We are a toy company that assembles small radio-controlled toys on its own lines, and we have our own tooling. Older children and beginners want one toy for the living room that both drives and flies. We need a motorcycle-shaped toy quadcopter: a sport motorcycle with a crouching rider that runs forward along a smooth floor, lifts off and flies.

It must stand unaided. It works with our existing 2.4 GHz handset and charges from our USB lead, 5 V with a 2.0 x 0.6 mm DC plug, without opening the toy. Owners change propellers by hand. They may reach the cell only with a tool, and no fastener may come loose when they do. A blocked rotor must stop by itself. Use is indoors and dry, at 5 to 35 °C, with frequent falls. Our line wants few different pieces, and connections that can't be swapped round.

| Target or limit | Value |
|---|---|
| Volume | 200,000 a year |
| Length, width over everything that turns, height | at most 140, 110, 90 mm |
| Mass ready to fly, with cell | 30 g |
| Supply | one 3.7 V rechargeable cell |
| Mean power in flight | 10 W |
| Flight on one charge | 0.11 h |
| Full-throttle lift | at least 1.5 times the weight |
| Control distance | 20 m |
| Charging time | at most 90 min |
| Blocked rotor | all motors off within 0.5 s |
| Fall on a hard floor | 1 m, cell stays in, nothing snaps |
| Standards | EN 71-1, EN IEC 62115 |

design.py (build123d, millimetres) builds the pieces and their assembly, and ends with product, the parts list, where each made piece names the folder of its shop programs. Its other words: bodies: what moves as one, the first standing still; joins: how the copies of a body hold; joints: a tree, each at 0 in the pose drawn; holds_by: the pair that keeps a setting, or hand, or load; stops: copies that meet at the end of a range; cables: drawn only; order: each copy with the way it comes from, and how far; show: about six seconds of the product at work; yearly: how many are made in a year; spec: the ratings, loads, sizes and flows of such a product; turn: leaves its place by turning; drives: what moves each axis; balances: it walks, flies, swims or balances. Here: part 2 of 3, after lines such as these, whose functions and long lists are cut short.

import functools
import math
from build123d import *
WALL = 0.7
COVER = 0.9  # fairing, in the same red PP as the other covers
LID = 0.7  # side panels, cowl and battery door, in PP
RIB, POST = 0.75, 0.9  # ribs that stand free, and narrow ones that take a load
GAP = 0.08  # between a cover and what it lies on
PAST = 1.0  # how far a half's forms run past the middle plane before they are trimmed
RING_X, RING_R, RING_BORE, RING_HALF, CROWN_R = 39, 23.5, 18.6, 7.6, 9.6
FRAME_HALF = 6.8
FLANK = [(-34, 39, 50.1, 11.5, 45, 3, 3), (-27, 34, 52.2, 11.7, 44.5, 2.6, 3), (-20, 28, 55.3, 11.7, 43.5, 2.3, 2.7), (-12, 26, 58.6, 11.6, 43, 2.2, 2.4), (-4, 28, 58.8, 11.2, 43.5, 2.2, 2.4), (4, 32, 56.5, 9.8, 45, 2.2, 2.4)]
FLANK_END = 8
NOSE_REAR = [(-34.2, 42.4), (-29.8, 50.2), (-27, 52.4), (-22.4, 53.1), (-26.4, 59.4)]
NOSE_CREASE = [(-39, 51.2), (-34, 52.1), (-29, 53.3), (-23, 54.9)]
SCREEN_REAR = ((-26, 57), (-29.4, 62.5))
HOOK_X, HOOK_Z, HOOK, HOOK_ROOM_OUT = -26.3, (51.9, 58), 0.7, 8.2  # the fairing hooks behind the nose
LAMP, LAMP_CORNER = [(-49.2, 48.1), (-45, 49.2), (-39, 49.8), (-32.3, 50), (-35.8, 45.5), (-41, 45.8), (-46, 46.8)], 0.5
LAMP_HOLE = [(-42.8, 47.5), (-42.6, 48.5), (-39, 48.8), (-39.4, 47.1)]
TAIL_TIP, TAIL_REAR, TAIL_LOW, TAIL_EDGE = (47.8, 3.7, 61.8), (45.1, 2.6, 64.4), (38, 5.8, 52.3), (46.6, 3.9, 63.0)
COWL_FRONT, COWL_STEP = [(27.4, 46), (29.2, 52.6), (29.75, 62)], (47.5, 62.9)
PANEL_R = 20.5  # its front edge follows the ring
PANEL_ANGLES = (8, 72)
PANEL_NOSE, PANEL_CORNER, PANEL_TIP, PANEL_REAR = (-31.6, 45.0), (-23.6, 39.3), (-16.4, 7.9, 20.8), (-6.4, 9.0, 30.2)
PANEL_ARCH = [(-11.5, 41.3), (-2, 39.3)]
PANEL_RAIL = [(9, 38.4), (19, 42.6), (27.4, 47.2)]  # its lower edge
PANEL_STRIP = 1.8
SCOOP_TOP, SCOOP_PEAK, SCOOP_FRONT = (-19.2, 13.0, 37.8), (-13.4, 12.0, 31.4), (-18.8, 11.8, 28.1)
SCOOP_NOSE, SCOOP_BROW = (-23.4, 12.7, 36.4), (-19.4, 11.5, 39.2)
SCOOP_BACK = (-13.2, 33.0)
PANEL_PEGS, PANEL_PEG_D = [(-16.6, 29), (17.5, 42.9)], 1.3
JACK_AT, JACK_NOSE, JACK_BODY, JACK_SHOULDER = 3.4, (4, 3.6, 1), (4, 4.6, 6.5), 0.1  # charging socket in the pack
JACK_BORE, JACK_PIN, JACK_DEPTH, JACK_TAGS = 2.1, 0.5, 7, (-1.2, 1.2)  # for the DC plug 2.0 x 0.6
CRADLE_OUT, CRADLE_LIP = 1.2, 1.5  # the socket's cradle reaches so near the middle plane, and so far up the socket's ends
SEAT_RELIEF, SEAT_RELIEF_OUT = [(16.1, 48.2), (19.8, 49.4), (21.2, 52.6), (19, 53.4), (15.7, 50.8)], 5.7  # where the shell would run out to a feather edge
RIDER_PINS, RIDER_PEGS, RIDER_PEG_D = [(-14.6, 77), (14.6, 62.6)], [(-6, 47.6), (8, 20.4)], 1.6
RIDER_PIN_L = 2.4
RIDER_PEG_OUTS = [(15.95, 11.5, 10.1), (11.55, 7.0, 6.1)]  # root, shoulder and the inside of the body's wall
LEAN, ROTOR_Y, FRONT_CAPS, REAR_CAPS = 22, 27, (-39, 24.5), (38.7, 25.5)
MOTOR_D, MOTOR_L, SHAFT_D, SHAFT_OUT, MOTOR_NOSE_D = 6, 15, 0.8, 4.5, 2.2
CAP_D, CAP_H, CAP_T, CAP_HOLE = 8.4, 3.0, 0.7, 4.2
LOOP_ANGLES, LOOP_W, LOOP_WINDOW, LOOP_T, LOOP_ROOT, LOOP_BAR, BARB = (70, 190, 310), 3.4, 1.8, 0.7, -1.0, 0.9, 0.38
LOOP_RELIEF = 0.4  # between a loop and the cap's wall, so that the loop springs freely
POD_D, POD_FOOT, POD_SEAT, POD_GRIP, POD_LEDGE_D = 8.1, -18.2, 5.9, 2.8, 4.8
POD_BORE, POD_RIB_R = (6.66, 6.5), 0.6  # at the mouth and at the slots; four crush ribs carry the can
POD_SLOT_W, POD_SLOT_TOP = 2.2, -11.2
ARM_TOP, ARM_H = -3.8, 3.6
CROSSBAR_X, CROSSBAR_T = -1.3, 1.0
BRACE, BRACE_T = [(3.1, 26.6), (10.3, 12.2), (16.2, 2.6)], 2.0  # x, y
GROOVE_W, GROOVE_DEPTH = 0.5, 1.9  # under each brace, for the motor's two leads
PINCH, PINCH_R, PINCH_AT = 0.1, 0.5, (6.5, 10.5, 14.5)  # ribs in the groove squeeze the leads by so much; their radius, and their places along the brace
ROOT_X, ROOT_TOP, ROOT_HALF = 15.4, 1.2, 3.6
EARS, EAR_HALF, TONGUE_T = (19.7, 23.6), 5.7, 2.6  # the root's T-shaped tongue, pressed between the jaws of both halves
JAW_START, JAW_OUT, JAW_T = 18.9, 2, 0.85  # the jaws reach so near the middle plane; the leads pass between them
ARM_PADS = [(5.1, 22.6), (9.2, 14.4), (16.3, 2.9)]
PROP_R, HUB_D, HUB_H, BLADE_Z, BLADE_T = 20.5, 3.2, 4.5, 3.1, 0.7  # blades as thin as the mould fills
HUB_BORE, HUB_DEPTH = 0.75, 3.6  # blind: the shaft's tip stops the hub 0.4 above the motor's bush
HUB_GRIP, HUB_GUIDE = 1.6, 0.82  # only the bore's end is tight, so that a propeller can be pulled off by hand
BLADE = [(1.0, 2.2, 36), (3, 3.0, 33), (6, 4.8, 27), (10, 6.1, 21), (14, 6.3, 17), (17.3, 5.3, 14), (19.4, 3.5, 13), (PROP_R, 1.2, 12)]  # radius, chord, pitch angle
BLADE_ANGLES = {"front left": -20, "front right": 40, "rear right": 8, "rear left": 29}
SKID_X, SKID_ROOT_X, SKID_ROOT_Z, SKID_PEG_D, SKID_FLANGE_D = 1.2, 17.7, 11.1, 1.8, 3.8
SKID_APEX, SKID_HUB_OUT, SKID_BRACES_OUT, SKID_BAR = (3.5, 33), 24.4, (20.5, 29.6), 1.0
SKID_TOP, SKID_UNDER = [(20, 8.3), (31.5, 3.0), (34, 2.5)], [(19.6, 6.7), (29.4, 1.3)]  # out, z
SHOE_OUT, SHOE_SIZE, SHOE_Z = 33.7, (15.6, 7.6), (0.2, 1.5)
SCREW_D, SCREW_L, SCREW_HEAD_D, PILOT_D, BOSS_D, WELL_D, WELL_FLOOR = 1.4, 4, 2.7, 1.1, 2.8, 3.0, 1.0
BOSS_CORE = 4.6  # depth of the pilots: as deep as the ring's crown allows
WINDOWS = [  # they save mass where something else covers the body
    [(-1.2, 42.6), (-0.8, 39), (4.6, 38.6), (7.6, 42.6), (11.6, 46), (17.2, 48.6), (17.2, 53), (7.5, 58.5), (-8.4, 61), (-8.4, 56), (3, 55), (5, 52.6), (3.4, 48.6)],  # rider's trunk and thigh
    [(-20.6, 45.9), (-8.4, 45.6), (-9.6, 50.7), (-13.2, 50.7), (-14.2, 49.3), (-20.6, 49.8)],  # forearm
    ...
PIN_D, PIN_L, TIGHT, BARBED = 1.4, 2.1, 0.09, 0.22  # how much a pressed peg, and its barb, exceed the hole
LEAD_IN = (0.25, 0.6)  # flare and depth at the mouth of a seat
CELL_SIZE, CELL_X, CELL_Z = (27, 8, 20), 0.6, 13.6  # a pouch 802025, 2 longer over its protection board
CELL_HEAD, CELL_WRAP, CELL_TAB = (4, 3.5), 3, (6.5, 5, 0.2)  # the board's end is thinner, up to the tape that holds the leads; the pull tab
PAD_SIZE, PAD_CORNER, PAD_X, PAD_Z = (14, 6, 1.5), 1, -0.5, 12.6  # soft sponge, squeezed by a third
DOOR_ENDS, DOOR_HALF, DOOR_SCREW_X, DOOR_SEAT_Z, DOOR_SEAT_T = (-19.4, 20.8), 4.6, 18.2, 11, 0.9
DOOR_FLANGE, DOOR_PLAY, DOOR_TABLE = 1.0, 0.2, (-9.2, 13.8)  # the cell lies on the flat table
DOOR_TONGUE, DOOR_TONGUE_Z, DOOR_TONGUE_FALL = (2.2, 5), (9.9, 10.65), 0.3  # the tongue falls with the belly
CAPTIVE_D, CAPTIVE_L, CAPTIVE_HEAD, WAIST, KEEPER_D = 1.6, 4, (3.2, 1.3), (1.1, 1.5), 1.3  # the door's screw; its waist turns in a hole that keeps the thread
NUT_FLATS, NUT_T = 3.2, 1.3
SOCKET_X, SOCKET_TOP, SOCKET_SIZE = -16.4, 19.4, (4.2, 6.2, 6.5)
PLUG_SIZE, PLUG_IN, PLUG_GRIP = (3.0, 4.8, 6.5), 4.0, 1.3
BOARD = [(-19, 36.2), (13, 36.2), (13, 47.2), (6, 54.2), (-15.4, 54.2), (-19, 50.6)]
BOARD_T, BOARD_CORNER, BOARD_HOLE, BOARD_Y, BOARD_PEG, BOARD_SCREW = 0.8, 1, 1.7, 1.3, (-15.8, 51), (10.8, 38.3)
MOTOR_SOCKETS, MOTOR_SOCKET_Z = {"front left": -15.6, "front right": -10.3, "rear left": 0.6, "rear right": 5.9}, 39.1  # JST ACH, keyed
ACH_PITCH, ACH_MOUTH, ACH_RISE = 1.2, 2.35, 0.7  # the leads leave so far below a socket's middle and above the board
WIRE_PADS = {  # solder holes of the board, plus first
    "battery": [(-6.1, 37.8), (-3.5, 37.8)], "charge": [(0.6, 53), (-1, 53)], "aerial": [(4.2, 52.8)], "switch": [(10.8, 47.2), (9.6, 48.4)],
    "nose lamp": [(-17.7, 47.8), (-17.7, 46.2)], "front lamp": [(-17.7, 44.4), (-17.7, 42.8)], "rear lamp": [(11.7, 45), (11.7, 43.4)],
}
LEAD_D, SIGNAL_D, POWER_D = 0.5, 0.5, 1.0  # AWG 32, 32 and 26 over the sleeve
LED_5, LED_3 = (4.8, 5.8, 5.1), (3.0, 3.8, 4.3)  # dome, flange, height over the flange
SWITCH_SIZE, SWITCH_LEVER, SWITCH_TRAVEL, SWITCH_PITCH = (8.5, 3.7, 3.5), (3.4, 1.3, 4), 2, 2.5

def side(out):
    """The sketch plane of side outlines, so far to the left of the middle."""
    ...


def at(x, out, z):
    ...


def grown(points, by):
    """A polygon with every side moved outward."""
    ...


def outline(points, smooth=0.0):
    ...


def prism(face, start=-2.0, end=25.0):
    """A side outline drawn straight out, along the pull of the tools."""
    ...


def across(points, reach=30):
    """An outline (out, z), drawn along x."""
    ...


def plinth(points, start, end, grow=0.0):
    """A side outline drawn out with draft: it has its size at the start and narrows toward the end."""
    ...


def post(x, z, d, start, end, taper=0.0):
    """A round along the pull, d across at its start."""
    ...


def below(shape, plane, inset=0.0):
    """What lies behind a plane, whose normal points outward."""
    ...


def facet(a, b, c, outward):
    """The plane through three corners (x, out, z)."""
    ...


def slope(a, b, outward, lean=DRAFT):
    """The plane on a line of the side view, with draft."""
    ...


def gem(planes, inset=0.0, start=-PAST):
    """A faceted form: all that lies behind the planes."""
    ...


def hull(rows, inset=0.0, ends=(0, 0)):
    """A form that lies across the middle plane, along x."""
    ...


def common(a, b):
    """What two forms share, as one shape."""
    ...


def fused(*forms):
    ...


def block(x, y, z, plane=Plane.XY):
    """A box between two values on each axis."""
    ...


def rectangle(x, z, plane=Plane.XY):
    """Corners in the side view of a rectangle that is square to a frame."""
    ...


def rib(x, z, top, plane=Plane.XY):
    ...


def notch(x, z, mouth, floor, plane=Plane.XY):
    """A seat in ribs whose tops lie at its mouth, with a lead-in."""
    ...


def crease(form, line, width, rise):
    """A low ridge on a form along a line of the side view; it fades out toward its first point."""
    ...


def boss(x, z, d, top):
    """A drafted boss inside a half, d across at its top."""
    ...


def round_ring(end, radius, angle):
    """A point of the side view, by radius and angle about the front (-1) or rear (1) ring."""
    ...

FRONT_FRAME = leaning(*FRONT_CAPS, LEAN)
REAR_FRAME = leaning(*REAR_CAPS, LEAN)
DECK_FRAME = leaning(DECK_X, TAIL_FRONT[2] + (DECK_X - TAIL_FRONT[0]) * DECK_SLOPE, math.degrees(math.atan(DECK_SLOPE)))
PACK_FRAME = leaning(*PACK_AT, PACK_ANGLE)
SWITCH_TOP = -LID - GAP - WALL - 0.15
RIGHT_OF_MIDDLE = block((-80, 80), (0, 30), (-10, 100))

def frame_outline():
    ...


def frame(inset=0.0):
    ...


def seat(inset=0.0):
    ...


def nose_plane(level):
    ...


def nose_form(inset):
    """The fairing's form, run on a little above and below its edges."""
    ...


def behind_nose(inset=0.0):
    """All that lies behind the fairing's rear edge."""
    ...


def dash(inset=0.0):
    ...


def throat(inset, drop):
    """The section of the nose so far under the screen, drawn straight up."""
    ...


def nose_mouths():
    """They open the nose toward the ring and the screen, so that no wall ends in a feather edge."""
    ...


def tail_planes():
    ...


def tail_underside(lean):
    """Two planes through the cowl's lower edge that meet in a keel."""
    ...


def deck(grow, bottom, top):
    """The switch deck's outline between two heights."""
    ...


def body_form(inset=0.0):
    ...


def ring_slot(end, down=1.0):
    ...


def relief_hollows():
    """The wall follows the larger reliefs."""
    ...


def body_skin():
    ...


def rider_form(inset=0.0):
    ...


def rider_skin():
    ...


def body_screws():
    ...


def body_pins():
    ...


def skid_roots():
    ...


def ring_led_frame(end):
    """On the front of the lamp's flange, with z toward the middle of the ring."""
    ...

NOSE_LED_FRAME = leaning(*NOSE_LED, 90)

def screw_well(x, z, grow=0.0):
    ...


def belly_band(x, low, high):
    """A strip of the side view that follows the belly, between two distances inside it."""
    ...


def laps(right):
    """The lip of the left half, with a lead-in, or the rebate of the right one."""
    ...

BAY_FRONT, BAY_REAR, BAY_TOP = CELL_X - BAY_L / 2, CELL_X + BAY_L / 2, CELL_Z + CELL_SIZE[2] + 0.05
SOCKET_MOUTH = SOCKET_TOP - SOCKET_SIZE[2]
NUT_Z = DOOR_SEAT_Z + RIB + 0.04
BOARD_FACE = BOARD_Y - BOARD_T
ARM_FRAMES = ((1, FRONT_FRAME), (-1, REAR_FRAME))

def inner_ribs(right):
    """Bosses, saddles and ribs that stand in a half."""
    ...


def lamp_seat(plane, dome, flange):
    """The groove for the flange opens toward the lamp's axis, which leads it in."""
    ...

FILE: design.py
def inner_seats():
    """What the ribs hold, cut out of them."""
    switch_l, switch_w, switch_h = SWITCH_SIZE
    seats, grip = [], (ROOT_TOP - TONGUE_T + TIGHT / 2, ROOT_TOP - TIGHT / 2)
    for way, plane in ARM_FRAMES:
        seats.append(notch((way * (EARS[0] - 0.05), way * (EARS[1] + 0.05)), grip, JAW_OUT, EAR_HALF + 0.1, plane))
        seats.append(notch((way * (JAW_START - 1), way * (EARS[0] + 1)), grip, JAW_OUT, ROOT_HALF + 0.05, plane))
    seats += [lamp_seat(plane, *size[:2]) for plane, size in ((ring_led_frame(-1), LED_5), (ring_led_frame(1), LED_5), (NOSE_LED_FRAME, LED_3))]
    seats.append(notch((-switch_l / 2 - 0.05, switch_l / 2 + 0.05), (SWITCH_TOP - switch_h - 0.05, SWITCH_TOP + 0.05), 0.7, switch_w / 2 + 0.05, DECK_FRAME))
    seats.append(prism(outline(rectangle((SOCKET_X - 1, SOCKET_X + 1), (SOCKET_MOUTH - 0.05, SOCKET_TOP + 0.05))), 0, SOCKET_SIZE[1] / 2 + 0.05))
    half, z = NUT_FLATS / 2 + 0.05, (NUT_Z, NUT_Z + NUT_T + 0.1)
    (flare, depth), corner = LEAD_IN, NUT_FLATS / math.sqrt(3) + 0.1  # the nut's corner leads it in between the flats
    seats.append(across([(-PAST, z[0] - flare), (0, z[0] - flare), (depth, z[0]), (corner, z[0]), (corner, z[1]), (depth, z[1]), (0, z[1] + flare), (-PAST, z[1] + flare)], half).moved(Pos(DOOR_SCREW_X, 0, 0)))
    seats += [plinth(rectangle((DOOR_SCREW_X + way * RIB / 2, DOOR_SCREW_X + way * half), z), 1, DOOR_HALF) for way in (-1, 1)]
    seats.append(Solid.make_cylinder(CAPTIVE_D / 2 + 0.15, CAPTIVE_L, Plane((DOOR_SCREW_X, 0, DOOR_SEAT_Z - 0.5))))
    return seats


def pilot(x, z, mouth, floor):
    return post(x, z, PILOT_D + 0.06, mouth - 0.6, floor, 0.6)


@functools.cache
def body_shell():
    with BuildPart() as shell:
        add(body_skin())
        add(body_form(WALL), mode=Mode.SUBTRACT)
        add(nose_mouths() + relief_hollows(), mode=Mode.SUBTRACT)
        add([post(end * RING_X, RING_R, 2 * RING_BORE, -2, 16) for end in (-1, 1)], mode=Mode.SUBTRACT)
        add([ring_slot(end) for end in (-1, 1)], mode=Mode.SUBTRACT)
        add([prism(outline(corners, 0.6)) for corners in WINDOWS], mode=Mode.SUBTRACT)
    return shell.part


def switch_slot():
    reach = (SWITCH_LEVER[0] + SWITCH_TRAVEL) / 2 + 0.3
    return block((-reach, reach), (-SWITCH_LEVER[1] / 2 - 0.2, 1), (SWITCH_TOP - 0.5, 2), DECK_FRAME)


def door_opening():
    """Its ends lean, so that the mould's halves shut there at an angle."""
    front, rear = DOOR_ENDS
    room = prism(belly_band((front - 1, rear + 1), -1, LID + 0.3), -2, DOOR_HALF).fuse(block((DOOR_TABLE[1], rear + 1), (-DOOR_HALF, 2), (5, DOOR_SEAT_Z - 0.02)))
    return common(room, extrude(side(DOOR_HALF) * outline(rectangle(DOOR_ENDS, (0, 16))), DOOR_HALF + 2, dir=(0, 1, 0), taper=-3.5, mode=Mode.PRIVATE))


def hook_room():
    return prism(outline(rectangle((HOOK_X, HOOK_X + 3.8), (NOSE_REAR[2][1] - 0.3, SCREEN_REAR[0][1] - 0.05))), HOOK_ROOM_OUT)


def peg_slot(first, second, d):
    """The second peg of a pair stands in a slot that points at the first."""
    with BuildSketch() as slot:
        with Locations(second):
            SlotOverall(d + 0.6, d, rotation=math.degrees(math.atan2(second[1] - first[1], second[0] - first[0])))
    return prism(slot.sketch.face(), 5.5, 14)


def skid_holes():
    return [post(x, z, SKID_PEG_D, DOOR_HALF, 9) for x, z in skid_roots()]


def body_half(right):
    """Drawn as the left half; the right one has the screw wells, the pin holes, the rebates and the board's posts."""
    with BuildPart() as half:
        add(body_shell())
        add(list(laps(right)), mode=Mode.SUBTRACT if right else Mode.ADD)
        add(common(fused(*inner_ribs(right)), body_form(WALL / 2)).cut(RIGHT_OF_MIDDLE))
        for seat in inner_seats():
            add(seat, mode=Mode.SUBTRACT)
        add([prism(outline(LAMP_HOLE), 4), hook_room()], mode=Mode.SUBTRACT)
        add([switch_slot(), door_opening()], mode=Mode.SUBTRACT)
        holes = skid_holes()
        holes += [post(*PANEL_PEGS[0], PANEL_PEG_D, 5.5, 14), peg_slot(*PANEL_PEGS, PANEL_PEG_D)] + [post(x, z, RIDER_PEG_D, 5.5, 14) for x, z in RIDER_PEGS]
        if right:
            holes += [screw_well(x, z).fuse(post(x, z, SCREW_D + 0.2, -1, 2)) for x, z in body_screws()]
            holes += [post(x, z, PIN_D, -1, PIN_L + 0.7) for x, z in body_pins()]
            holes.append(pilot(*BOARD_SCREW, BOARD_Y, FRAME_HALF - WALL))
            add(post(*BOARD_PEG, BOARD_HOLE + TIGHT, BOARD_Y + 0.5, BOARD_FACE).fuse(barb(*BOARD_PEG, BOARD_HOLE, BOARD_FACE)))
        else:
            holes += [pilot(x, z, 0, BOSS_CORE) for x, z in body_screws()]
            add([pin(x, z, PIN_D + TIGHT, 0.5, -PIN_L) for x, z in body_pins()])
        add(holes, mode=Mode.SUBTRACT)
        if right:
            mirror(about=Plane.XZ, mode=Mode.REPLACE)
    return half.part


def pin(x, z, d, start, end):
    """A pin with a lead-in."""
    tip = end + math.copysign(0.3, start - end)
    return post(x, z, d, start, tip).fuse(post(x, z, d, tip, end, 35))


def barb(x, z, d, behind):
    """The head of a peg that has passed a hole of diameter d; it catches behind the wall."""
    with BuildPart() as head:
        with BuildSketch(Plane(at(x, behind, z))):
            Polygon((0, -0.3), ((d + TIGHT) / 2, -0.3), ((d + TIGHT) / 2, 0.1), ((d + BARBED) / 2, 0.18), ((d + BARBED) / 2, 0.3), (d / 2 - 0.18, 0.85), (0, 0.85), align=None)
        revolve(axis=Axis(at(x, behind, z), (0, 1, 0)))
    return head.part


def make_body_left():
    return body_half(False)


def make_body_right():
    return body_half(True)


# ---------------------------------------------------------------- side panels, fairing, cowl
def panel_outline():
    low, high = (round_ring(-1, PANEL_R, a) for a in PANEL_ANGLES)
    flat, lower = lambda corner: (corner[0], corner[2]), lambda p: (p[0], p[1] - PANEL_STRIP)
    rail_top = [(x, z + PANEL_STRIP) for x, z in PANEL_RAIL]
    with BuildSketch() as sketch:
        with BuildLine():
            ThreePointArc(low, round_ring(-1, PANEL_R, sum(PANEL_ANGLES) / 2), high)
            Polyline(high, PANEL_NOSE, PANEL_CORNER)
            ThreePointArc(PANEL_CORNER, *PANEL_ARCH)
            Polyline(PANEL_ARCH[1], *rail_top, *PANEL_RAIL[::-1], lower(PANEL_ARCH[1]))
            ThreePointArc(lower(PANEL_ARCH[1]), lower(PANEL_ARCH[0]), flat(SCOOP_TOP))
            ThreePointArc(flat(SCOOP_TOP), SCOOP_BACK, flat(PANEL_REAR))
            Polyline(flat(PANEL_REAR), flat(PANEL_TIP), low)
        make_face()
    return sketch.sketch.face()


def scoop(inset=0.0):
    """The faceted air scoop."""
    planes = [facet(SCOOP_TOP, SCOOP_PEAK, SCOOP_FRONT, (0, 1, 0)), facet(SCOOP_FRONT, SCOOP_PEAK, PANEL_TIP, (0, 1, 0)), facet(SCOOP_PEAK, PANEL_REAR, PANEL_TIP, (0, 1, 0)), facet(SCOOP_TOP, SCOOP_PEAK, PANEL_REAR, (0, 1, 0))]
    return gem(planes + [facet(SCOOP_TOP, SCOOP_NOSE, SCOOP_BROW, (0, 1, 1)), slope((-26, 10), (-26, 50), (-1, 0))], inset, 5)


def scoop_room(inset):
    corners = [round_ring(-1, PANEL_R, a) for a in (14, 26, 40)] + [(SCOOP_TOP[0], SCOOP_TOP[2]), (SCOOP_BACK[0] - 0.6, SCOOP_BACK[1] - 0.4), (PANEL_REAR[0], PANEL_REAR[2]), (PANEL_TIP[0], PANEL_TIP[2])]
    return common(scoop(inset), plinth(corners, 5.5, 14, -inset - 0.1))


def panel_bed(rise):
    """Flank and frame, so much higher."""
    return hull(FLANK, -rise, (0, FLANK_END)).fuse(block((-40, 40), (-FRAME_HALF - rise, 2), (10, 60)))


@functools.cache
def make_side_panel_left():
    with BuildPart() as panel:
        add(panel_bed(GAP + LID))
        add(scoop())
        add(prism(panel_outline()), mode=Mode.INTERSECT)
        add(scoop_room(LID), mode=Mode.SUBTRACT)
        add(panel_bed(GAP), mode=Mode.SUBTRACT)
        for (x, z), out in zip(PANEL_PEGS, (SCOOP_FRONT[1] - 0.5, FRAME_HALF + 0.5)):
            add(post(x, z, PANEL_PEG_D + TIGHT, out, FRAME_HALF - WALL).fuse(barb(x, z, PANEL_PEG_D, FRAME_HALF - WALL)))
    return panel.part


def make_side_panel_right():
    return make_side_panel_left().mirror(Plane.XZ)


def make_fairing():
    with BuildPart() as fairing:
        add(below(below(nose_form(0), nose_plane(0)), nose_plane(-1)))
        add(crease(nose_form(0), NOSE_CREASE, 1.3, 0.22))
        hook = prism(outline(rectangle((HOOK_X + GAP, HOOK_X + 6), HOOK_Z))).cut(nose_form(COVER + HOOK))
        add(nose_form(COVER).fuse(throat(COVER, 0.75)).cut(hook), mode=Mode.SUBTRACT)
        add(behind_nose(-0.2), mode=Mode.SUBTRACT)
        add(prism(outline(LAMP, LAMP_CORNER)), mode=Mode.SUBTRACT)
        add(RIGHT_OF_MIDDLE, mode=Mode.SUBTRACT)
        mirror(about=Plane.XZ)
    return fairing.part


def cowl_room():
    return gem(tail_planes(), LID)


def make_tail_cowl():
    with BuildPart() as cowl:
        add(gem(tail_planes() + tail_underside(0) + [slope((26, 40), (26, 60), (-1, 0))]))
        step = [slope((TAIL_TIP[0], TAIL_TIP[2]), COWL_STEP, (1, 0), 6), Plane.XY.offset(COWL_STEP[1]), slope((44, 50), (44, 70), (-1, 0))]
        add(gem(tail_planes()[:2] + tail_underside(0) + step))
        add(cowl_room(), mode=Mode.SUBTRACT)
        add(prism(outline([*COWL_FRONT, (20, 62), (20, 46)])), mode=Mode.SUBTRACT)
        add(deck(GAP, -2, 2), mode=Mode.SUBTRACT)
        add(RIGHT_OF_MIDDLE, mode=Mode.SUBTRACT)
        mirror(about=Plane.XZ)
    return cowl.part


# ---------------------------------------------------------------- rider
JACK_FRAME = Plane(PACK_FRAME.from_local_coords((JACK_AT, 0, JACK_SHOULDER)), x_dir=PACK_FRAME.x_dir, z_dir=PACK_FRAME.z_dir)


def saddle(gap):
    """What the rider sits on and leans against."""
    strap = common(panel_bed(gap + GAP + LID), prism(outline(grown([(-6, 38.4), (-2, 37.5), PANEL_RAIL[0], (14, 40.5), (14, 42.3), (9, 40.2), (-2, 39.3), (-6, 40.4)], gap + 0.1))))
    return [frame(-gap), hull(FLANK, -gap, (0, FLANK_END)), seat(-gap), dash(-gap), strap, plinth(SEAT_RELIEF, -2, SEAT_RELIEF_OUT)]


def jack_hole():
    x, y = JACK_NOSE[0] / 2 + GAP, JACK_NOSE[1] / 2 + GAP
    return block((-x, x), (-y, 1), (-0.5, 2), JACK_FRAME)


def jack_cradle():
    """A channel under the socket's back takes the push of the charging plug; its sides keep the socket from rocking, and its middle rib centres it."""
    half, out, back = JACK_BODY[0] / 2 + 0.05, JACK_BODY[1] / 2 + 0.05, -JACK_BODY[2] - 0.05
    channel = rib((-half - WALL, half + WALL), (back - WALL, back + CRADLE_LIP), CRADLE_OUT, JACK_FRAME)
    hollows = [plinth(rectangle((way * RIB / 2, way * half), (back, 0), JACK_FRAME), out, 16) for way in (-1, 1)]
    return channel.cut(notch((-half, half), (back, 0), CRADLE_OUT, out, JACK_FRAME), *hollows)


@functools.cache
def rider_shell():
    with BuildPart() as shell:
        add(rider_skin())
        add(rider_form(WALL).cut(jack_cradle(), *(boss(x, z, PIN_D + 0.6, -0.5) for x, z in RIDER_PINS)), mode=Mode.SUBTRACT)
        for form in saddle(GAP):
            add(form, mode=Mode.SUBTRACT)
        add(jack_hole(), mode=Mode.SUBTRACT)
        for (x, z), (root, shoulder, behind) in zip(RIDER_PEGS, RIDER_PEG_OUTS):
            add(fused(post(x, z, RIDER_PEG_D + 0.45, root, shoulder, 1), post(x, z, RIDER_PEG_D + TIGHT, shoulder + 0.5, behind), barb(x, z, RIDER_PEG_D, behind)))
    return shell.part


def make_rider_left():
    with BuildPart() as half:
        add(rider_shell())
        add([pin(x, z, PIN_D + TIGHT, 0.5, -RIDER_PIN_L) for x, z in RIDER_PINS])
    return half.part


def make_rider_right():
    with BuildPart() as half:
        add(rider_shell())
        add([common(boss(x, z, BOSS_D, 0), rider_form(WALL / 2)) for x, z in RIDER_PINS])
        add([post(x, z, PIN_D, -1, RIDER_PIN_L + 0.4) for x, z in RIDER_PINS], mode=Mode.SUBTRACT)
        mirror(about=Plane.XZ, mode=Mode.REPLACE)
    return half.part


# ---------------------------------------------------------------- battery door and pad
def door_deck():
    """The top of the door's plate: it rises from the belly, behind the plug, to the cell's table, and drops to the screw's seat."""
    first, last = DOOR_TABLE
    return [(first - 2.5, PAD_Z - 2.5), (first, PAD_Z), (last, PAD_Z), (last + PAD_Z - DOOR_SEAT_Z, DOOR_SEAT_Z), (DOOR_ENDS[1] + 2, DOOR_SEAT_Z)]


def make_battery_door():
    """A channel: its two flanges run from the tongue to the screw and carry the cell in a hard landing."""
    (front, rear), half, (reach, width), (low, high) = DOOR_ENDS, DOOR_HALF - DOOR_PLAY, DOOR_TONGUE, DOOR_TONGUE_Z
    deck, inner = door_deck(), half - DOOR_FLANGE
    with BuildPart() as door:
        with BuildSketch(side(-half)):
            add(outline([(front + DOOR_PLAY, 5), (front + DOOR_PLAY, low + 0.05), (front + reach, low + 0.2), (BAY_FRONT + 1, PAD_Z), *deck[2:4], (rear - DOOR_PLAY, DOOR_SEAT_Z), (rear - DOOR_PLAY, 5)]))
            add(frame_outline(), mode=Mode.INTERSECT)
        extrude(amount=2 * half)
        with BuildSketch(side(-inner)):
            add(belly_band((front + reach, 0), LID, 6))
            add(outline([(front, deck[0][1] - 3), (deck[0][0] - 3, deck[0][1] - 3), (deck[1][0] + 1, deck[1][1] + 1), (front, deck[1][1] + 1)]), mode=Mode.INTERSECT)
            (first, last), table, seat = DOOR_TABLE, PAD_Z - LID, DOOR_SEAT_Z - DOOR_SEAT_T  # ramps and seat are a little thicker than the table
            add(outline([(first - 4.5, table - 5), (first + 0.5, table), (last - 0.5, table), (last - 0.5 + table - seat, seat), (rear + 2, seat), (rear + 2, 5), (first - 4.5, 5)]))
        extrude(amount=2 * inner, mode=Mode.SUBTRACT)
        root, tip, fall = front + DOOR_PLAY, front - reach, DOOR_TONGUE_FALL  # the tongue's root runs on under the plug and keeps it home
        add(prism(outline([(tip, low - fall), (root, low), (root, low - fall), (BAY_FRONT, low), (BAY_FRONT, high - fall), (root + 1, high - fall), (root + 0.7, high), (tip, high - fall)]), -width / 2, width / 2))
        add(Solid.make_cylinder(KEEPER_D / 2, 4, Plane((DOOR_SCREW_X, 0, DOOR_SEAT_Z - 2))), mode=Mode.SUBTRACT)
    return door.part


def make_foam_pad():
    with BuildPart() as pad:
        with BuildSketch():
            RectangleRounded(*PAD_SIZE[:2], PAD_CORNER)
        extrude(amount=PAD_SIZE[2])
    return pad.part


# ---------------------------------------------------------------- arm frame, cap, propellers, skid
MOTOR_FACE = -CAP_T - 0.1
MOTOR_FOOT = MOTOR_FACE - MOTOR_L
LOOP_R, LOOP_FOOT = CAP_D / 2 + 0.1, ARM_TOP - 0.15 - LOOP_BAR


def bar(a, b, thickness):
    """The plan of a straight bar."""
    n = (Vector(*b) - Vector(*a)).normalized().cross(Vector(0, 0, thickness / 2))
    return [tuple(Vector(*p) + n * way)[:2] for p, way in ((a, 1), (b, 1), (b, -1), (a, -1))]


def arm_top():
    return [(-6, ARM_TOP), (BRACE[1][0], ARM_TOP), (ROOT_X, ROOT_TOP), (EARS[1] + 2, ROOT_TOP)]


def pod_bore():
    """Drafted from the top; four ribs guide the can into the springy seat between the slots."""
    (mouth, waist), seat_top, lean = (d / 2 for d in POD_BORE), MOTOR_FOOT + POD_GRIP, math.tan(math.radians(0.55))
    seat_r = POD_SEAT / 2 + POD_GRIP * lean
    with BuildPart() as bore:
        with BuildSketch(Plane.XZ):
            Polygon((0, 1), (mouth + 0.06, 1), (mouth, -CAP_H), (waist, POD_SLOT_TOP), (seat_r, seat_top), (POD_SEAT / 2, MOTOR_FOOT), (0, MOTOR_FOOT), align=None)
        revolve(axis=Axis.Z)
        length = -CAP_H - 1 - seat_top
        crest = POD_RIB_R - length * lean
        with PolarLocations(seat_r + POD_RIB_R + 0.005, 4):
            add([Solid.make_cone(POD_RIB_R, crest, length, Plane.XY.offset(seat_top)), Solid.make_cone(crest, 0.1, 0.9, Plane.XY.offset(seat_top + length))], mode=Mode.SUBTRACT)
    return bore.part

def pod():
    r = POD_D / 2
    with BuildPart() as tube:
        with BuildSketch(Plane.XZ):
            Polygon((0, -CAP_H), (r, -CAP_H), (r, ARM_TOP), (r - 0.18, POD_FOOT), (MOTOR_D / 2 + 0.1, POD_FOOT), (MOTOR_D / 2 + 0.05, MOTOR_FOOT - 0.8), (POD_LEDGE_D / 2, MOTOR_FOOT - 0.8), (POD_LEDGE_D / 2, MOTOR_FOOT + 1), (0, MOTOR_FOOT + 1), align=None)
        revolve(axis=Axis.Z)
        for angle in (45, 135):
            with BuildSketch(Plane.XZ.rotated((0, 0, angle))):
                with Locations((0, POD_SLOT_TOP - POD_SLOT_W / 2)):
                    Circle(POD_SLOT_W / 2)
                    Polygon((-POD_SLOT_W / 2, 0), (-POD_SLOT_W / 2 - 0.12, -7), (POD_SLOT_W / 2 + 0.12, -7), (POD_SLOT_W / 2, 0), align=None)
            extrude(amount=r + 1, both=True, mode=Mode.SUBTRACT)
        with BuildSketch(Plane.XZ):  # the can's ledge runs on across the slots
            with Locations((POD_LEDGE_D / 2, MOTOR_FOOT)):
                Rectangle(POD_SEAT / 2 - POD_LEDGE_D / 2 - 0.02, 0.8, align=(Align.MIN, Align.MAX))
        revolve(axis=Axis.Z)
        for angle in LOOP_ANGLES:  # barbs, each on a tab that clocks the cap
            radial = Plane.XZ.rotated((0, 0, angle))
            with BuildSketch(radial):
                Polygon((r - 0.9, ARM_TOP), (LOOP_R + BARB, ARM_TOP), (LOOP_R + BARB, ARM_TOP + 0.2), (r, LOOP_ROOT - 1), (r - 0.05, LOOP_ROOT - 0.2), (r - 0.9, LOOP_ROOT - 0.2), align=None)
            extrude(amount=LOOP_WINDOW / 2 - 0.15, both=True)
    return tube.part


def pinch_ribs(mouth):
    """They stand on alternate sides of the left brace's groove and keep the leads out of the blades; each tapers toward the mouth."""
    start, end = (Vector(x, -y, mouth) for x, y in BRACE[:2])
    along, taper = (end - start).normalized(), LEAD_IN[1]
    aside = along.cross(Vector(0, 0, GROOVE_W / 2 - PINCH + PINCH_R))
    for k, place in enumerate(PINCH_AT):
        plane = Plane(start + along * place + aside * (-1) ** k)
        yield Solid.make_cone(PINCH_R - 2 * PINCH, PINCH_R, taper, plane).fuse(Solid.make_cylinder(PINCH_R, GROOVE_DEPTH, plane.offset(taper)))


def make_arm_frame():
    """Crossbar, two braces and two pods; front and rear frame are one piece turned half round."""
    foot = ARM_TOP - ARM_H
    underside = [(ROOT_X + 2.1, ROOT_TOP - 3), (BRACE[1][0] + 1.4, foot), (-6, foot)]
    profile = arm_top() + [(EARS[1] + 2, ROOT_TOP - TONGUE_T), (ROOT_X + 2.6, ROOT_TOP - TONGUE_T), *underside]
    left = [(x, -y) for x, y in BRACE]
    along_brace = lambda width: outline(bar(*left[:2], width)[:2] + bar(*left[1:], width)[1:3] + bar(*left[:2], width)[2:])
    with BuildPart() as arms:
        with BuildSketch(Plane.XY.offset(ROOT_TOP + 0.5)):
            add(along_brace(BRACE_T + 0.2))
            add(outline(bar((CROSSBAR_X, -ROTOR_Y), (CROSSBAR_X, 1), CROSSBAR_T + 0.25)))
        extrude(amount=foot - ROOT_TOP - 1, taper=0.8)
        add(block((ROOT_X, EARS[1]), (-ROOT_HALF, 1), (ROOT_TOP - 3, ROOT_TOP + 1)))
        add(block(EARS, (-EAR_HALF, 1), (ROOT_TOP - 3, ROOT_TOP + 1)))
        add(prism(outline(profile), -2, 35), mode=Mode.INTERSECT)
        for x, y in ARM_PADS:  # ejector pads
            top, depth = (ARM_TOP + 0.35, ARM_H) if x < ROOT_X else (ROOT_TOP + 0.35, 3)
            add(Solid.make_cone(1.0, 1.1, depth, Plane((x, -y, top - depth))))
            add(Solid.make_cylinder(0.6, 1, Plane((x, -y, top - 0.3))), mode=Mode.SUBTRACT)
        under, tip = ROOT_TOP - TONGUE_T, 0.4
        add(across([(EAR_HALF - 2 * tip, under - tip), (EAR_HALF + tip, under + 2 * tip), (EAR_HALF + tip, under - tip)], (EARS[1] - EARS[0]) / 2 + 0.5).moved(Pos(sum(EARS) / 2, 0, 0)), mode=Mode.SUBTRACT)  # lead-in of the ear
        add(block((EARS[0], EARS[1] - 1.1), (0.5 - JAW_OUT, 1), (under - 1, ROOT_TOP + 1)), mode=Mode.SUBTRACT)  # the tongue is cored between the jaws
        groove = Solid.extrude(Plane.XY.offset(foot - 1) * along_brace(GROOVE_W), Vector(0, 0, GROOVE_DEPTH + 1))  # it runs out where the brace rises to the root
        add(common(groove.cut(*pinch_ribs(foot)), block((-20, 40), (2.4 - ROTOR_Y, 0), (-20, 10))), mode=Mode.SUBTRACT)
        add(Solid.make_cylinder(MOTOR_D / 2 + 0.6, 20, Plane((0, -ROTOR_Y, -18))), mode=Mode.SUBTRACT)
        add(pod().moved(Pos(0, -ROTOR_Y)))
        add(pod_bore().moved(Pos(0, -ROTOR_Y)), mode=Mode.SUBTRACT)
        add(block((-20, 40), (0, 10), (-30, 10)), mode=Mode.SUBTRACT)
        mirror(about=Plane.XZ)
    return arms.part


def loop_way():
    """Section of the room behind a loop: the loops hang free of the cap's wall, so that they can spring."""
    return [(0, LOOP_FOOT), (LOOP_R + 0.2, LOOP_FOOT), (LOOP_R, LOOP_FOOT + 0.4), (LOOP_R, LOOP_FOOT + LOOP_BAR), (CAP_D / 2 - 0.05, LOOP_ROOT), (0, LOOP_ROOT)]


def make_pod_cap():
    r, way = CAP_D / 2, loop_way()
    with BuildPart() as cap:
        with BuildSketch(Plane.XZ):
            Polygon((CAP_HOLE / 2, 0), (r - 0.4, 0), (r - 0.05, -0.35), (r, -CAP_H), (MOTOR_D / 2 + 0.35, -CAP_H), (MOTOR_D / 2 + 0.04, -CAP_T - 0.7), (MOTOR_D / 2 + 0.03, -CAP_T), (CAP_HOLE / 2, -CAP_T), align=None)
        revolve(axis=Axis.Z)
        for angle in LOOP_ANGLES:
            radial = Plane.XZ.rotated((0, 0, angle))
            with BuildSketch(radial):
                Polygon((0, LOOP_ROOT), (r + 1, LOOP_ROOT), (r + 1, LOOP_FOOT), (0, LOOP_FOOT), align=None)
            extrude(amount=LOOP_W / 2 + LOOP_RELIEF, both=True, mode=Mode.SUBTRACT)
            for start in (-LOOP_W / 2, LOOP_WINDOW / 2):  # the loop's two posts
                with BuildSketch(radial.offset(start)):
                    Polygon((r - 0.9, -0.25), (r + 0.2, -0.25), (r + LOOP_T - 0.05, LOOP_ROOT), (LOOP_R + LOOP_T, LOOP_FOOT), *way[1:5], (r - 0.9, LOOP_ROOT), align=None)
                extrude(amount=(LOOP_W - LOOP_WINDOW) / 2)
            with BuildSketch(radial):  # its bar, with a lead-in
                Polygon((LOOP_R + LOOP_T - 0.06, LOOP_FOOT + LOOP_BAR), (LOOP_R + LOOP_T - 0.02, LOOP_FOOT), *way[1:4], align=None)
            extrude(amount=LOOP_WINDOW / 2 + 0.1, both=True)
    return cap.part


def propeller(hand):
    """hand 1 turns anticlockwise seen from above, -1 clockwise. z = 0 is the foot of the hub."""
    sections = []
    for r, chord, pitch in BLADE:
        slant, y = hand * math.tan(math.radians(pitch)), chord / 2 * math.cos(math.radians(pitch))
        thick = BLADE_T * math.hypot(1, slant) + max(0, 5 - r) * 0.08
        point = lambda v, up: Vector(r, v, BLADE_Z + v * slant + up)
        edge = 0.27
        sections.append(Wire([Edge.make_three_point_arc(point(-y, edge), point(0, thick * 0.62), point(y, edge)), Edge.make_line(point(y, edge), point(y, -edge)), Edge.make_three_point_arc(point(y, -edge), point(0, -thick * 0.45), point(-y, -edge)), Edge.make_line(point(-y, -edge), point(-y, edge))]))
    blade = Solid.make_loft(sections)
    with BuildPart() as prop:
        with BuildSketch(Plane.XZ):
            r, bore = HUB_D / 2, HUB_BORE / 2
            Polygon((bore + 0.25, 0), (r - 0.2, 0), (r, BLADE_Z - 1), (r, HUB_H - 0.3), (r - 0.3, HUB_H), (0.45, HUB_H), (0.3, HUB_H - 0.15), (0, HUB_H - 0.15), (0, HUB_DEPTH), (bore, HUB_DEPTH), (bore, HUB_DEPTH - HUB_GRIP), (HUB_GUIDE / 2, HUB_DEPTH - HUB_GRIP - 0.15), (HUB_GUIDE / 2, 0.3), align=None)
        revolve(axis=Axis.Z)
        add([blade, blade.rotate(Axis.Z, 180)])
    return prop.part


def make_propeller_cw():
    return propeller(-1)


def make_propeller_ccw():
    return propeller(1)


SKID_FACE = FRAME_HALF + 0.02


def skid_peg(x):
    """Two saw-tooth barbs, which bite into the body's softer socket."""
    r, tooth, end = (SKID_PEG_D + TIGHT) / 2, (SKID_PEG_D + BARBED) / 2, SKID_FACE - DOOR_HALF
    with BuildPart() as peg:
        with BuildSketch(Plane(at(x, SKID_FACE, SKID_ROOT_Z))):
            Polygon((0, -0.5), (r, -0.5), (r, 0.9), (tooth, 0.9), (r, 1.45), (tooth, 1.45), (r, end - 0.3), (r - 0.2, end), (0, end), align=None)
        revolve(axis=Axis(at(x, SKID_FACE, SKID_ROOT_Z), (0, 1, 0)))
    return peg.part


def make_skid():
    """The left skid, about its own middle; the right one is the same piece turned half round."""
    root, apex = (SKID_ROOT_X, SKID_FACE + 0.6), SKID_APEX
    on_strut = lambda out: (root[0] + (apex[0] - root[0]) * (out - root[1]) / (apex[1] - root[1]), out)
    bars = [(root, apex), (apex, (0, apex[1])), *(((0, SKID_HUB_OUT), on_strut(out)) for out in SKID_BRACES_OUT)]
    with BuildPart() as skid:
        with BuildSketch():
            for way in (-1, 1):
                for a, b in bars:
                    add(outline(bar((way * a[0], -a[1]), (way * b[0], -b[1]), SKID_BAR)))
                with Locations((way * apex[0], -apex[1])):
                    Circle(SKID_BAR / 2 + 0.03)
            with Locations((0, -SKID_HUB_OUT)):
                Circle(SKID_BAR * 0.75)
        extrude(amount=15)
        add(across([(SKID_FACE, SKID_ROOT_Z + 0.8), (SKID_FACE + 2, SKID_ROOT_Z + 0.8), *SKID_TOP, (SKID_TOP[-1][0], SKID_UNDER[-1][1]), *SKID_UNDER[::-1], (SKID_FACE + 2, SKID_ROOT_Z - 0.8), (SKID_FACE, SKID_ROOT_Z - 0.8)]), mode=Mode.INTERSECT)
        for x in (-SKID_ROOT_X, SKID_ROOT_X):
            add([post(x, SKID_ROOT_Z, SKID_FLANGE_D, SKID_FACE, SKID_FACE + 1, 6), skid_peg(x)])
        low, high = SHOE_Z
        for z, shrink in ((low, 2.4), (low + 0.5, 0.8), (SKID_UNDER[-1][1], 0), (high, 0.15)):
            with BuildSketch(Plane.XY.offset(z)):
                with Locations((0, -SHOE_OUT)):
                    Ellipse(SHOE_SIZE[0] / 2 - shrink, SHOE_SIZE[1] / 2 - shrink)
        loft(ruled=True)
    return skid.part


# ---------------------------------------------------------------- board and bought parts
def make_control_board():
    """x and y are the product's x and z; the parts stand on the left side."""
    with BuildPart() as board:
        with BuildSketch():
            add(outline(BOARD, BOARD_CORNER))
            with Locations(BOARD_PEG, BOARD_SCREW):
                Circle(BOARD_HOLE / 2, mode=Mode.SUBTRACT)
        extrude(amount=BOARD_T)
    return board.part


def make_motor_can():
    with BuildPart() as can:
        Cylinder(MOTOR_D / 2, MOTOR_L, align=(Align.CENTER, Align.CENTER, Align.MAX))
        fillet(can.edges().group_by(Axis.Z)[-1], 0.4)
        with Locations((0, 0, 0.2)):
            Cylinder(MOTOR_NOSE_D / 2, 0.6)
        with Locations((0, 0, -MOTOR_L)):
            Cylinder(MOTOR_D / 2 - 0.5, 0.8, mode=Mode.SUBTRACT)  # the brush cap lies inside the rim
        with Locations((0, 0, 0.5)):
            Hole(SHAFT_D / 2 + 0.03, MOTOR_L - 1.5)
    return can.part


def make_motor_shaft():
    with BuildPart() as shaft:
        with Locations((0, 0, SHAFT_OUT)):
            Cylinder(SHAFT_D / 2, SHAFT_OUT + MOTOR_L - 3, align=(Align.CENTER, Align.CENTER, Align.MAX))
        chamfer(shaft.edges().group_by(Axis.Z)[-1], 0.1)
    return shaft.part


def make_cell():
    """The protection board lies folded on the pouch's front end; the leads come down beside it. The pull tab is folded under the rear end."""
    (length, thick, height), (head, thin), (tab, tab_w, tab_t) = CELL_SIZE, CELL_HEAD, CELL_TAB
    with BuildPart() as cell:
        Box(length, thick, height, align=(Align.CENTER, Align.CENTER, Align.MIN))
        fillet(cell.edges().filter_by(Axis.X), 1.2)
        fillet(cell.faces().sort_by(Axis.X)[-1].edges(), 0.6)
        add(block((-length, head - length / 2), (-thick, thick / 2 - thin), (-1, height - CELL_WRAP)), mode=Mode.SUBTRACT)
        end = length / 2 - 0.7
        add([block((end - tab_t, end), (-tab_w / 2, tab_w / 2), (-0.5, 0.2)), block((end - tab, end), (-tab_w / 2, tab_w / 2), (-0.5 - tab_t, -0.5))])
    return cell.part


def make_battery_socket():
    """Two poles, keyed; z = 0 is its wire end, and the mouth looks down."""
    x, y, z = SOCKET_SIZE
    with BuildPart() as socket:
        add(block((-x / 2, x / 2), (-y / 2, y / 2), (-z, 0)))
        chamfer(socket.edges().filter_by(Axis.Z), 0.3)
        add(block((-PLUG_SIZE[0] / 2, PLUG_SIZE[0] / 2), (0.015 - PLUG_SIZE[1] / 2, PLUG_SIZE[1] / 2 - 0.015), (-z, PLUG_IN - z)), mode=Mode.SUBTRACT)
        add(block((-x, 0), (-0.55, 0.55), (-z, PLUG_IN - z)), mode=Mode.SUBTRACT)
    return socket.part


def make_battery_plug():
    """Angled: the leads leave its grip toward the tail."""
    x, y, z = PLUG_SIZE
    with BuildPart() as plug:
        add([block((-x / 2, x / 2), (-y / 2, y / 2), (-z, 0)), block((-x / 2 - 0.5, 0), (-0.5, 0.5), (-z, 0)), block((-x / 2, x / 2 + 0.4), (-y / 2 - 0.5, y / 2 + 0.5), (-z, PLUG_GRIP - z))])
    return plug.part


def make_charge_socket():
    """z = 0 is its shoulder; two solder tags stand on its back."""
    with BuildPart() as jack:
        Box(*JACK_BODY, align=(Align.CENTER, Align.CENTER, Align.MAX))
        Box(*JACK_NOSE, align=(Align.CENTER, Align.CENTER, Align.MIN))
        with BuildSketch(Plane.XY.offset(JACK_NOSE[2])):
            Circle(JACK_BORE / 2)
            Circle(JACK_PIN / 2, mode=Mode.SUBTRACT)
        extrude(amount=-JACK_DEPTH, mode=Mode.SUBTRACT)
        with Locations((0, 0, JACK_NOSE[2])):
            Cone(JACK_BORE / 2, JACK_BORE / 2 + 0.4, 0.6, align=(Align.CENTER, Align.CENTER, Align.MAX), mode=Mode.SUBTRACT)
        with Locations(*[(x, 0, -JACK_BODY[2]) for x in JACK_TAGS]):
            Box(0.8, 0.3, 3)
    return jack.part


def led(dome, flange, height):
    """z = 0 is the front of the flange; the legs are clipped."""
    with BuildPart() as lamp:
        Cylinder(dome / 2, height, align=(Align.CENTER, Align.CENTER, Align.MIN))
        fillet(lamp.edges().group_by(Axis.Z)[-1], dome / 2 - 0.1)
        Cylinder(flange / 2, 1, align=(Align.CENTER, Align.CENTER, Align.MAX))
        with Locations((-1.27, 0, -2), (1.27, 0, -2)):
            Box(0.5, 0.5, 2.4)
    return lamp.part


def make_ring_led():
    return led(*LED_5)


def make_nose_led():
    return led(*LED_3)


def make_switch_body():
    """z = 0 is its top."""
    with BuildPart() as body:
        Box(*SWITCH_SIZE, align=(Align.CENTER, Align.CENTER, Align.MAX))
        Box(SWITCH_LEVER[0] + SWITCH_TRAVEL, SWITCH_LEVER[1] + 0.1, 2, mode=Mode.SUBTRACT)
        with Locations(*[(x, 0, -SWITCH_SIZE[2] - 0.9) for x in (-SWITCH_PITCH, 0, SWITCH_PITCH)]):
            Box(0.6, 0.4, 2)
    return body.part


def make_switch_lever():
    with BuildPart() as lever:
        with Locations((-SWITCH_TRAVEL / 2, 0, -0.95)):
            Box(*SWITCH_LEVER[:2], SWITCH_LEVER[2] + 0.95, align=(Align.CENTER, Align.CENTER, Align.MIN))
        chamfer(lever.edges().group_by(Axis.Z)[-1], 0.2)
    return lever.part


def make_screw():
    """Pan head tapping screw."""
    with BuildPart() as screw:
        with BuildSketch(Plane.XZ):
            r, head = SCREW_D / 2, SCREW_HEAD_D / 2
            Polygon((0, -SCREW_L), (0.15, -SCREW_L), (r, 1.12 - SCREW_L), (r, 0), (head, 0), (head, 0.67), (0.95, 1.16), (0, 1.16), align=None)
        revolve(axis=Axis.Z)
        with Locations((0, 0, 1.16)):
            Box(1.4, 0.35, 1.2, mode=Mode.SUBTRACT)
            Box(0.35, 1.4, 1.2, mode=Mode.SUBTRACT)
    return screw.part


def make_door_screw():
    """Captive pan head screw, waisted under the head."""
    (head, height), (waist, waist_l), r = CAPTIVE_HEAD, WAIST, CAPTIVE_D / 2
    with BuildPart() as screw:
        with BuildSketch(Plane.XZ):
            Polygon((0, -CAPTIVE_L), (r - 0.25, -CAPTIVE_L), (r, 0.25 - CAPTIVE_L), (r, -waist_l), (waist / 2, -waist_l), (waist / 2, 0), (head / 2, 0), (head / 2, 0.8), (1.1, height), (0, height), align=None)
        revolve(axis=Axis.Z)
        with Locations((0, 0, height)):
            Box(1.6, 0.4, 1.5, mode=Mode.SUBTRACT)
            Box(0.4, 1.6, 1.5, mode=Mode.SUBTRACT)
    return screw.part


def make_door_nut():
    with BuildPart() as nut:
        with BuildSketch():
            RegularPolygon(NUT_FLATS / 2, 6, major_radius=False, rotation=30)
            Circle(CAPTIVE_D / 2, mode=Mode.SUBTRACT)
        extrude(amount=NUT_T)
    return nut.part


# ---------------------------------------------------------------- places
ARM_PLACES = {"front": Location(FRONT_FRAME), "rear": Location(REAR_FRAME) * Rot(0, 0, 180)}
# Each rotor: its arm frame, its side in that frame, and its hand
ROTORS = {"front left": ("front", -1, -1), "front right": ("front", 1, 1), "rear right": ("rear", -1, -1), "rear left": ("rear", 1, 1)}
POD_PLACES = {name: ARM_PLACES[arm] * Pos(0, way * ROTOR_Y) for name, (arm, way, _) in ROTORS.items()}
ROTOR_AXIS = tuple(FRONT_FRAME.z_dir)
PLUG_TOP = SOCKET_MOUTH + PLUG_IN


def cap_place(name):
    return POD_PLACES[name] * Rot(0, 0, 0 if ROTORS[name][1] < 0 else -2 * LOOP_ANGLES[0])


def propeller_place(name):
    return POD_PLACES[name] * Pos(0, 0, MOTOR_FACE + SHAFT_OUT - HUB_DEPTH) * Rot(0, 0, BLADE_ANGLES[name])


if __name__ == "__main__":
    arm_frame, cap, skid, screw, ring_led = make_arm_frame(), make_pod_cap(), make_skid(), make_screw(), make_ring_led()
    can, shaft, propeller_cw, propeller_ccw = make_motor_can(), make_motor_shaft(), make_propeller_cw(), make_propeller_ccw()
    assembly = Compound(children=[
        Location() * make_body_right(),  # Body right-1
        Location() * make_body_left(),  # Body left-1
        Location() * make_rider_right(),  # Rider right-1
        Location() * make_rider_left(),  # Rider left-1
        Location(JACK_FRAME) * make_charge_socket(),  # Charge socket-1
        Location() * make_fairing(),  # Fairing-1
        Location() * make_tail_cowl(),  # Tail cowl-1
        Location() * make_side_panel_right(),  # Side panel right-1
        Location() * make_side_panel_left(),  # Side panel left-1
        *[place * arm_frame for place in ARM_PLACES.values()],  # Arm frame
        *[cap_place(name) * cap for name in ROTORS],  # Pod cap
        *[place * Pos(0, 0, MOTOR_FACE) * can for place in POD_PLACES.values()],  # Motor can
        *[place * Pos(0, 0, MOTOR_FACE) * shaft for place in POD_PLACES.values()],  # Motor shaft
        *[propeller_place(name) * propeller_cw for name in ("front left", "rear right")],  # Propeller CW
        *[propeller_place(name) * propeller_ccw for name in ("front right", "rear left")],  # Propeller CCW
        *[Pos(SKID_X, 0, 0) * Rot(0, 0, turn) * skid for turn in (0, 180)],  # Skid
        Location() * make_battery_door(),  # Battery door-1
        Pos(PAD_X, 0, PAD_Z) * make_foam_pad(),  # Foam pad-1
        Pos(CELL_X, 0, CELL_Z) * make_cell(),  # Battery-1
        Pos(SOCKET_X, 0, SOCKET_TOP) * make_battery_socket(),  # Battery socket-1
        Pos(SOCKET_X, 0, PLUG_TOP) * make_battery_plug(),  # Battery plug-1
        Location(side(-BOARD_Y)) * make_control_board(),  # Control board-1
        *[Location(ring_led_frame(end)) * ring_led for end in (-1, 1)],  # Ring LED
        Location(NOSE_LED_FRAME) * make_nose_led(),  # Nose LED-1
        Location(DECK_FRAME.offset(SWITCH_TOP)) * make_switch_body(),  # Power switch-1
        Location(DECK_FRAME.offset(SWITCH_TOP)) * make_switch_lever(),  # Power switch lever-1
        *[Pos(x, WELL_FLOOR, z) * Rot(-90, 0, 0) * screw for x, z in body_screws()],  # Screw
        Pos(BOARD_SCREW[0], BOARD_FACE, BOARD_SCREW[1]) * Rot(90, 0, 0) * screw,  # Screw-5
        Pos(DOOR_SCREW_X, 0, DOOR_SEAT_Z - DOOR_SEAT_T) * Rot(180, 0, 0) * make_door_screw(),  # Door screw-1
        Pos(DOOR_SCREW_X, 0, NUT_Z) * make_door_nut(),  # Door nut-1
    ])


# ---------------------------------------------------------------- wiring
def wire(d, colour, points, first, last):
    """A lead through the points, with its heading at each end."""
    points = [Vector(*p) for p in points]
    ways = [Vector(*first), *((b - p).normalized() + (p - a).normalized() for a, p, b in zip(points, points[1:], points[2:])), Vector(*last)]
    return {"d": d, "finish": f"{colour} pvc", "through": [["frame", [round(v, 2) for v in p], [round(v, 3) for v in way.normalized()]] for p, way in zip(points, ways)]}


def to_pad(d, colour, points, first, pad):
    """A lead that ends square to the board in its solder hole."""
    x, z = pad
    back = (Vector(*points[-1]) - Vector(x, points[-1][1], z)).normalized() * 3.3 * d
    return wire(d, colour, [*points, (x + back.X, BOARD_FACE - 3.6 * d, z + back.Z), (x, BOARD_FACE, z)], first, (0, 1, 0))


def motor_leads(name):
    arm, way, hand = ROTORS[name]
    placed = lambda x, y, z: tuple((ARM_PLACES[arm] * Pos(x, way * y, z)).position)
    foot, socket_x = ARM_TOP - ARM_H, MOTOR_SOCKETS[name]

    def in_groove(y, z):
        (x0, y0), (x1, y1) = BRACE[:2] if y > BRACE[1][1] else BRACE[1:]
        return placed(x0 + (x1 - x0) * (y - y0) / (y1 - y0), y, z)

    leads = []
    for k, colour in enumerate(("red", "blue") if hand < 0 else ("white", "black")):
        s = (k - 0.5) * (LEAD_D + 0.05)
        by_pod = lambda r, z: placed((r + s) * math.sqrt(0.5), ROTOR_Y - (r - s) * math.sqrt(0.5), z)
        z = foot + 1.1 + s  # one lead lies above the other
        points = [by_pod(0.6, MOTOR_FOOT + 0.4), by_pod(2.9, MOTOR_FOOT - 2), by_pod(5.2, MOTOR_FOOT + 0.3), in_groove(23.7 + s, foot - 2.4), in_groove(23.1 + s, z - 0.9), in_groove(21.4, z), in_groove(17, z), in_groove(13.4, z), in_groove(BRACE[1][1], z)]
        points += [in_groove(10.4, z - 0.1), in_groove(8.4, z - 0.3)]
        pole = (socket_x + (k - 0.5) * ACH_PITCH, BOARD_FACE - ACH_RISE, MOTOR_SOCKET_Z - ACH_MOUTH)
        bend = 3.5 * LEAD_D
        up_to_pole = lambda come: [(pole[0] + come * bend * (1 - math.sin(a)), pole[1], pole[2] - bend * math.cos(a)) for a in (0, math.pi / 4)]
        if arm == "front":
            lane = 0.9 + way * 0.6 + s
            points += [in_groove(5.6, z + 0.8), placed(17.2, way * lane, -4), (-18.4, lane, 29), (-15.7, lane - 0.4, 31.4)]
            points += [(-14.2, lane - 1, 34.1), *up_to_pole(-1)] if way > 0 else []
        else:
            lane = -way * 0.7 + s - 0.6
            points += [placed(13.3, 6.2, z - 0.6), placed(13, 3.6, z + 0.3), placed(12.2 + s, 1.8, -3.4), placed(14 + s, 1, 2), (19.6, lane + 0.6, 25), (17.4, lane, 32.6), (14.6, lane, 35.1), (pole[0] + 3 * bend, (lane + pole[1]) / 2, 35.1), *up_to_pole(1)]
        leads.append(wire(LEAD_D, colour, [*points, pole], tuple(-FRONT_FRAME.z_dir), (0, 0, 1)))
    return leads


def lamp_leads(plane, name, by=()):
    legs = sorted((tuple(plane.from_local_coords((x, 0, -3.2))) for x in (-1.27, 1.27)), key=lambda p: -p[2])
    return [to_pad(SIGNAL_D, colour, [leg, *((x, y, z - 0.6 * k) for x, y, z in by)], tuple(-plane.z_dir), pad) for k, (colour, leg, pad) in enumerate(zip(("red", "black"), legs, WIRE_PADS[name]))]


def switch_leads():
    """On the rear and the middle tag: off with the lever forward, on with it slid back."""
    tag = lambda x: tuple(DECK_FRAME.from_local_coords((x, 0, SWITCH_TOP - SWITCH_SIZE[2] - 1.5)))
    return [to_pad(SIGNAL_D, "red", [tag(x), (33, y - 0.6, 52.2), (25, y - 1, 48), (15, y - 1.5, 45.8)], (-0.8, -0.3, -0.5), pad) for x, y, pad in zip((SWITCH_PITCH, 0), (-0.3, 0.3), WIRE_PADS["switch"])]


def battery_leads():
    """The cell's own leads, 23 long, come down beside its protection board to the plug; the socket's rise to the board and never move."""
    leads, bend = [], 3.4 * POWER_D
    x, z = SOCKET_X + PLUG_SIZE[0] / 2 + 0.4, PLUG_TOP - PLUG_SIZE[2] + PLUG_GRIP / 2
    for colour, y, pad in zip(("red", "black"), (-1, 1), WIRE_PADS["battery"]):
        lane = 0.6 * y - 0.8
        points = [(x + bend, lane, CELL_Z + CELL_SIZE[2] - CELL_WRAP), (x + bend, lane, z + 3 * bend), (x + bend, lane, z + bend), (x + bend * math.sqrt(0.5), (y + lane) / 2, z + bend * (1 - math.sqrt(0.5))), (x, y, z)]
        leads.append(wire(POWER_D, colour, points, (0, 0, -1), (-1, 0, 0)))
        lane = -1.5 - 0.55 * y
        points = [(SOCKET_X, y, SOCKET_TOP), (SOCKET_X + 0.8, lane / 2 + y / 2, 24.5), (-14.9, lane, 29), (-14.3, lane - 0.3, 33), (-12.4, lane / 2 - 2.3, 36)]
        leads.append(to_pad(POWER_D, colour, points, (0, 0, 1), pad))
    return leads


def charge_leads():
    """Long enough for the socket to lie beside the body until the rider's shells close on it."""
    tags = [tuple(JACK_FRAME.from_local_coords((x, 0, -JACK_BODY[2] - 1.5))) for x in JACK_TAGS[::-1]]
    return [to_pad(SIGNAL_D, colour, [tag, (tag[0] - 2, -2.6, tag[2] - 3.2)], tuple(-JACK_FRAME.z_dir), pad) for colour, tag, pad in zip(("red", "black"), tags, WIRE_PADS["charge"])]


def aerial():
    """A quarter wave at 2.4 GHz, led up through the rider's back into the helmet, where its open end leans on the boss."""
    x, z = WIRE_PADS["aerial"][0]
    return wire(SIGNAL_D, "white", [(x, BOARD_FACE, z), (x, -1.5, z + 2), (1.5, -1.5, 60), (-5, -1.2, 65.5), (-11, -1.5, 70), (-14.1, -1.5, 76.1)], (0, -1, 0), (-0.5, 0, 1))


MOTOR = "coreless motor 6 x 15, shaft 0.8, 3.7 V, 50000 rpm"
SWITCH = "slide switch SPDT, 8.5 x 3.7, 2 mm travel, lever 4, 0.5 A"
PROPELLERS = dict(zip(ROTORS, ("Propeller CW-1", "Propeller CCW-1", "Propeller CW-2", "Propeller CCW-2")))
LEFT, RIGHT, DOWN = [0, -1, 0], [0, 1, 0], [0, 0, -1]
LIFT = [3.5 * v for v in ROTOR_AXIS]


def moulded(folder, material, finish):
    return {"folder": folder, "material": material, "finish": finish}


def drive_group(k, arm):
    steps = [{"put": [f"Arm frame-{k + 1}"]}]
    for n in (2 * k + 1, 2 * k + 2):
        steps += [{"put": [f"Motor can-{n}", f"Motor shaft-{n}"], "from": ROTOR_AXIS, "travel": 20}, {"put": [f"Pod cap-{n}"], "from": ROTOR_AXIS, "travel": 12}]
    return [{"group": f"{arm} drive", "steps": steps}, {"put": [f"@{arm} drive"], "path": [[0, -9, 0], LIFT, [0, -45, 0]]}]


def spin(turns):
    return {name: hand * 360 * turns for name, (_, _, hand) in ROTORS.items()}


product = {
    "name": "Motorcycle-shaped toy quadcopter drone",
    "yearly": 200000,
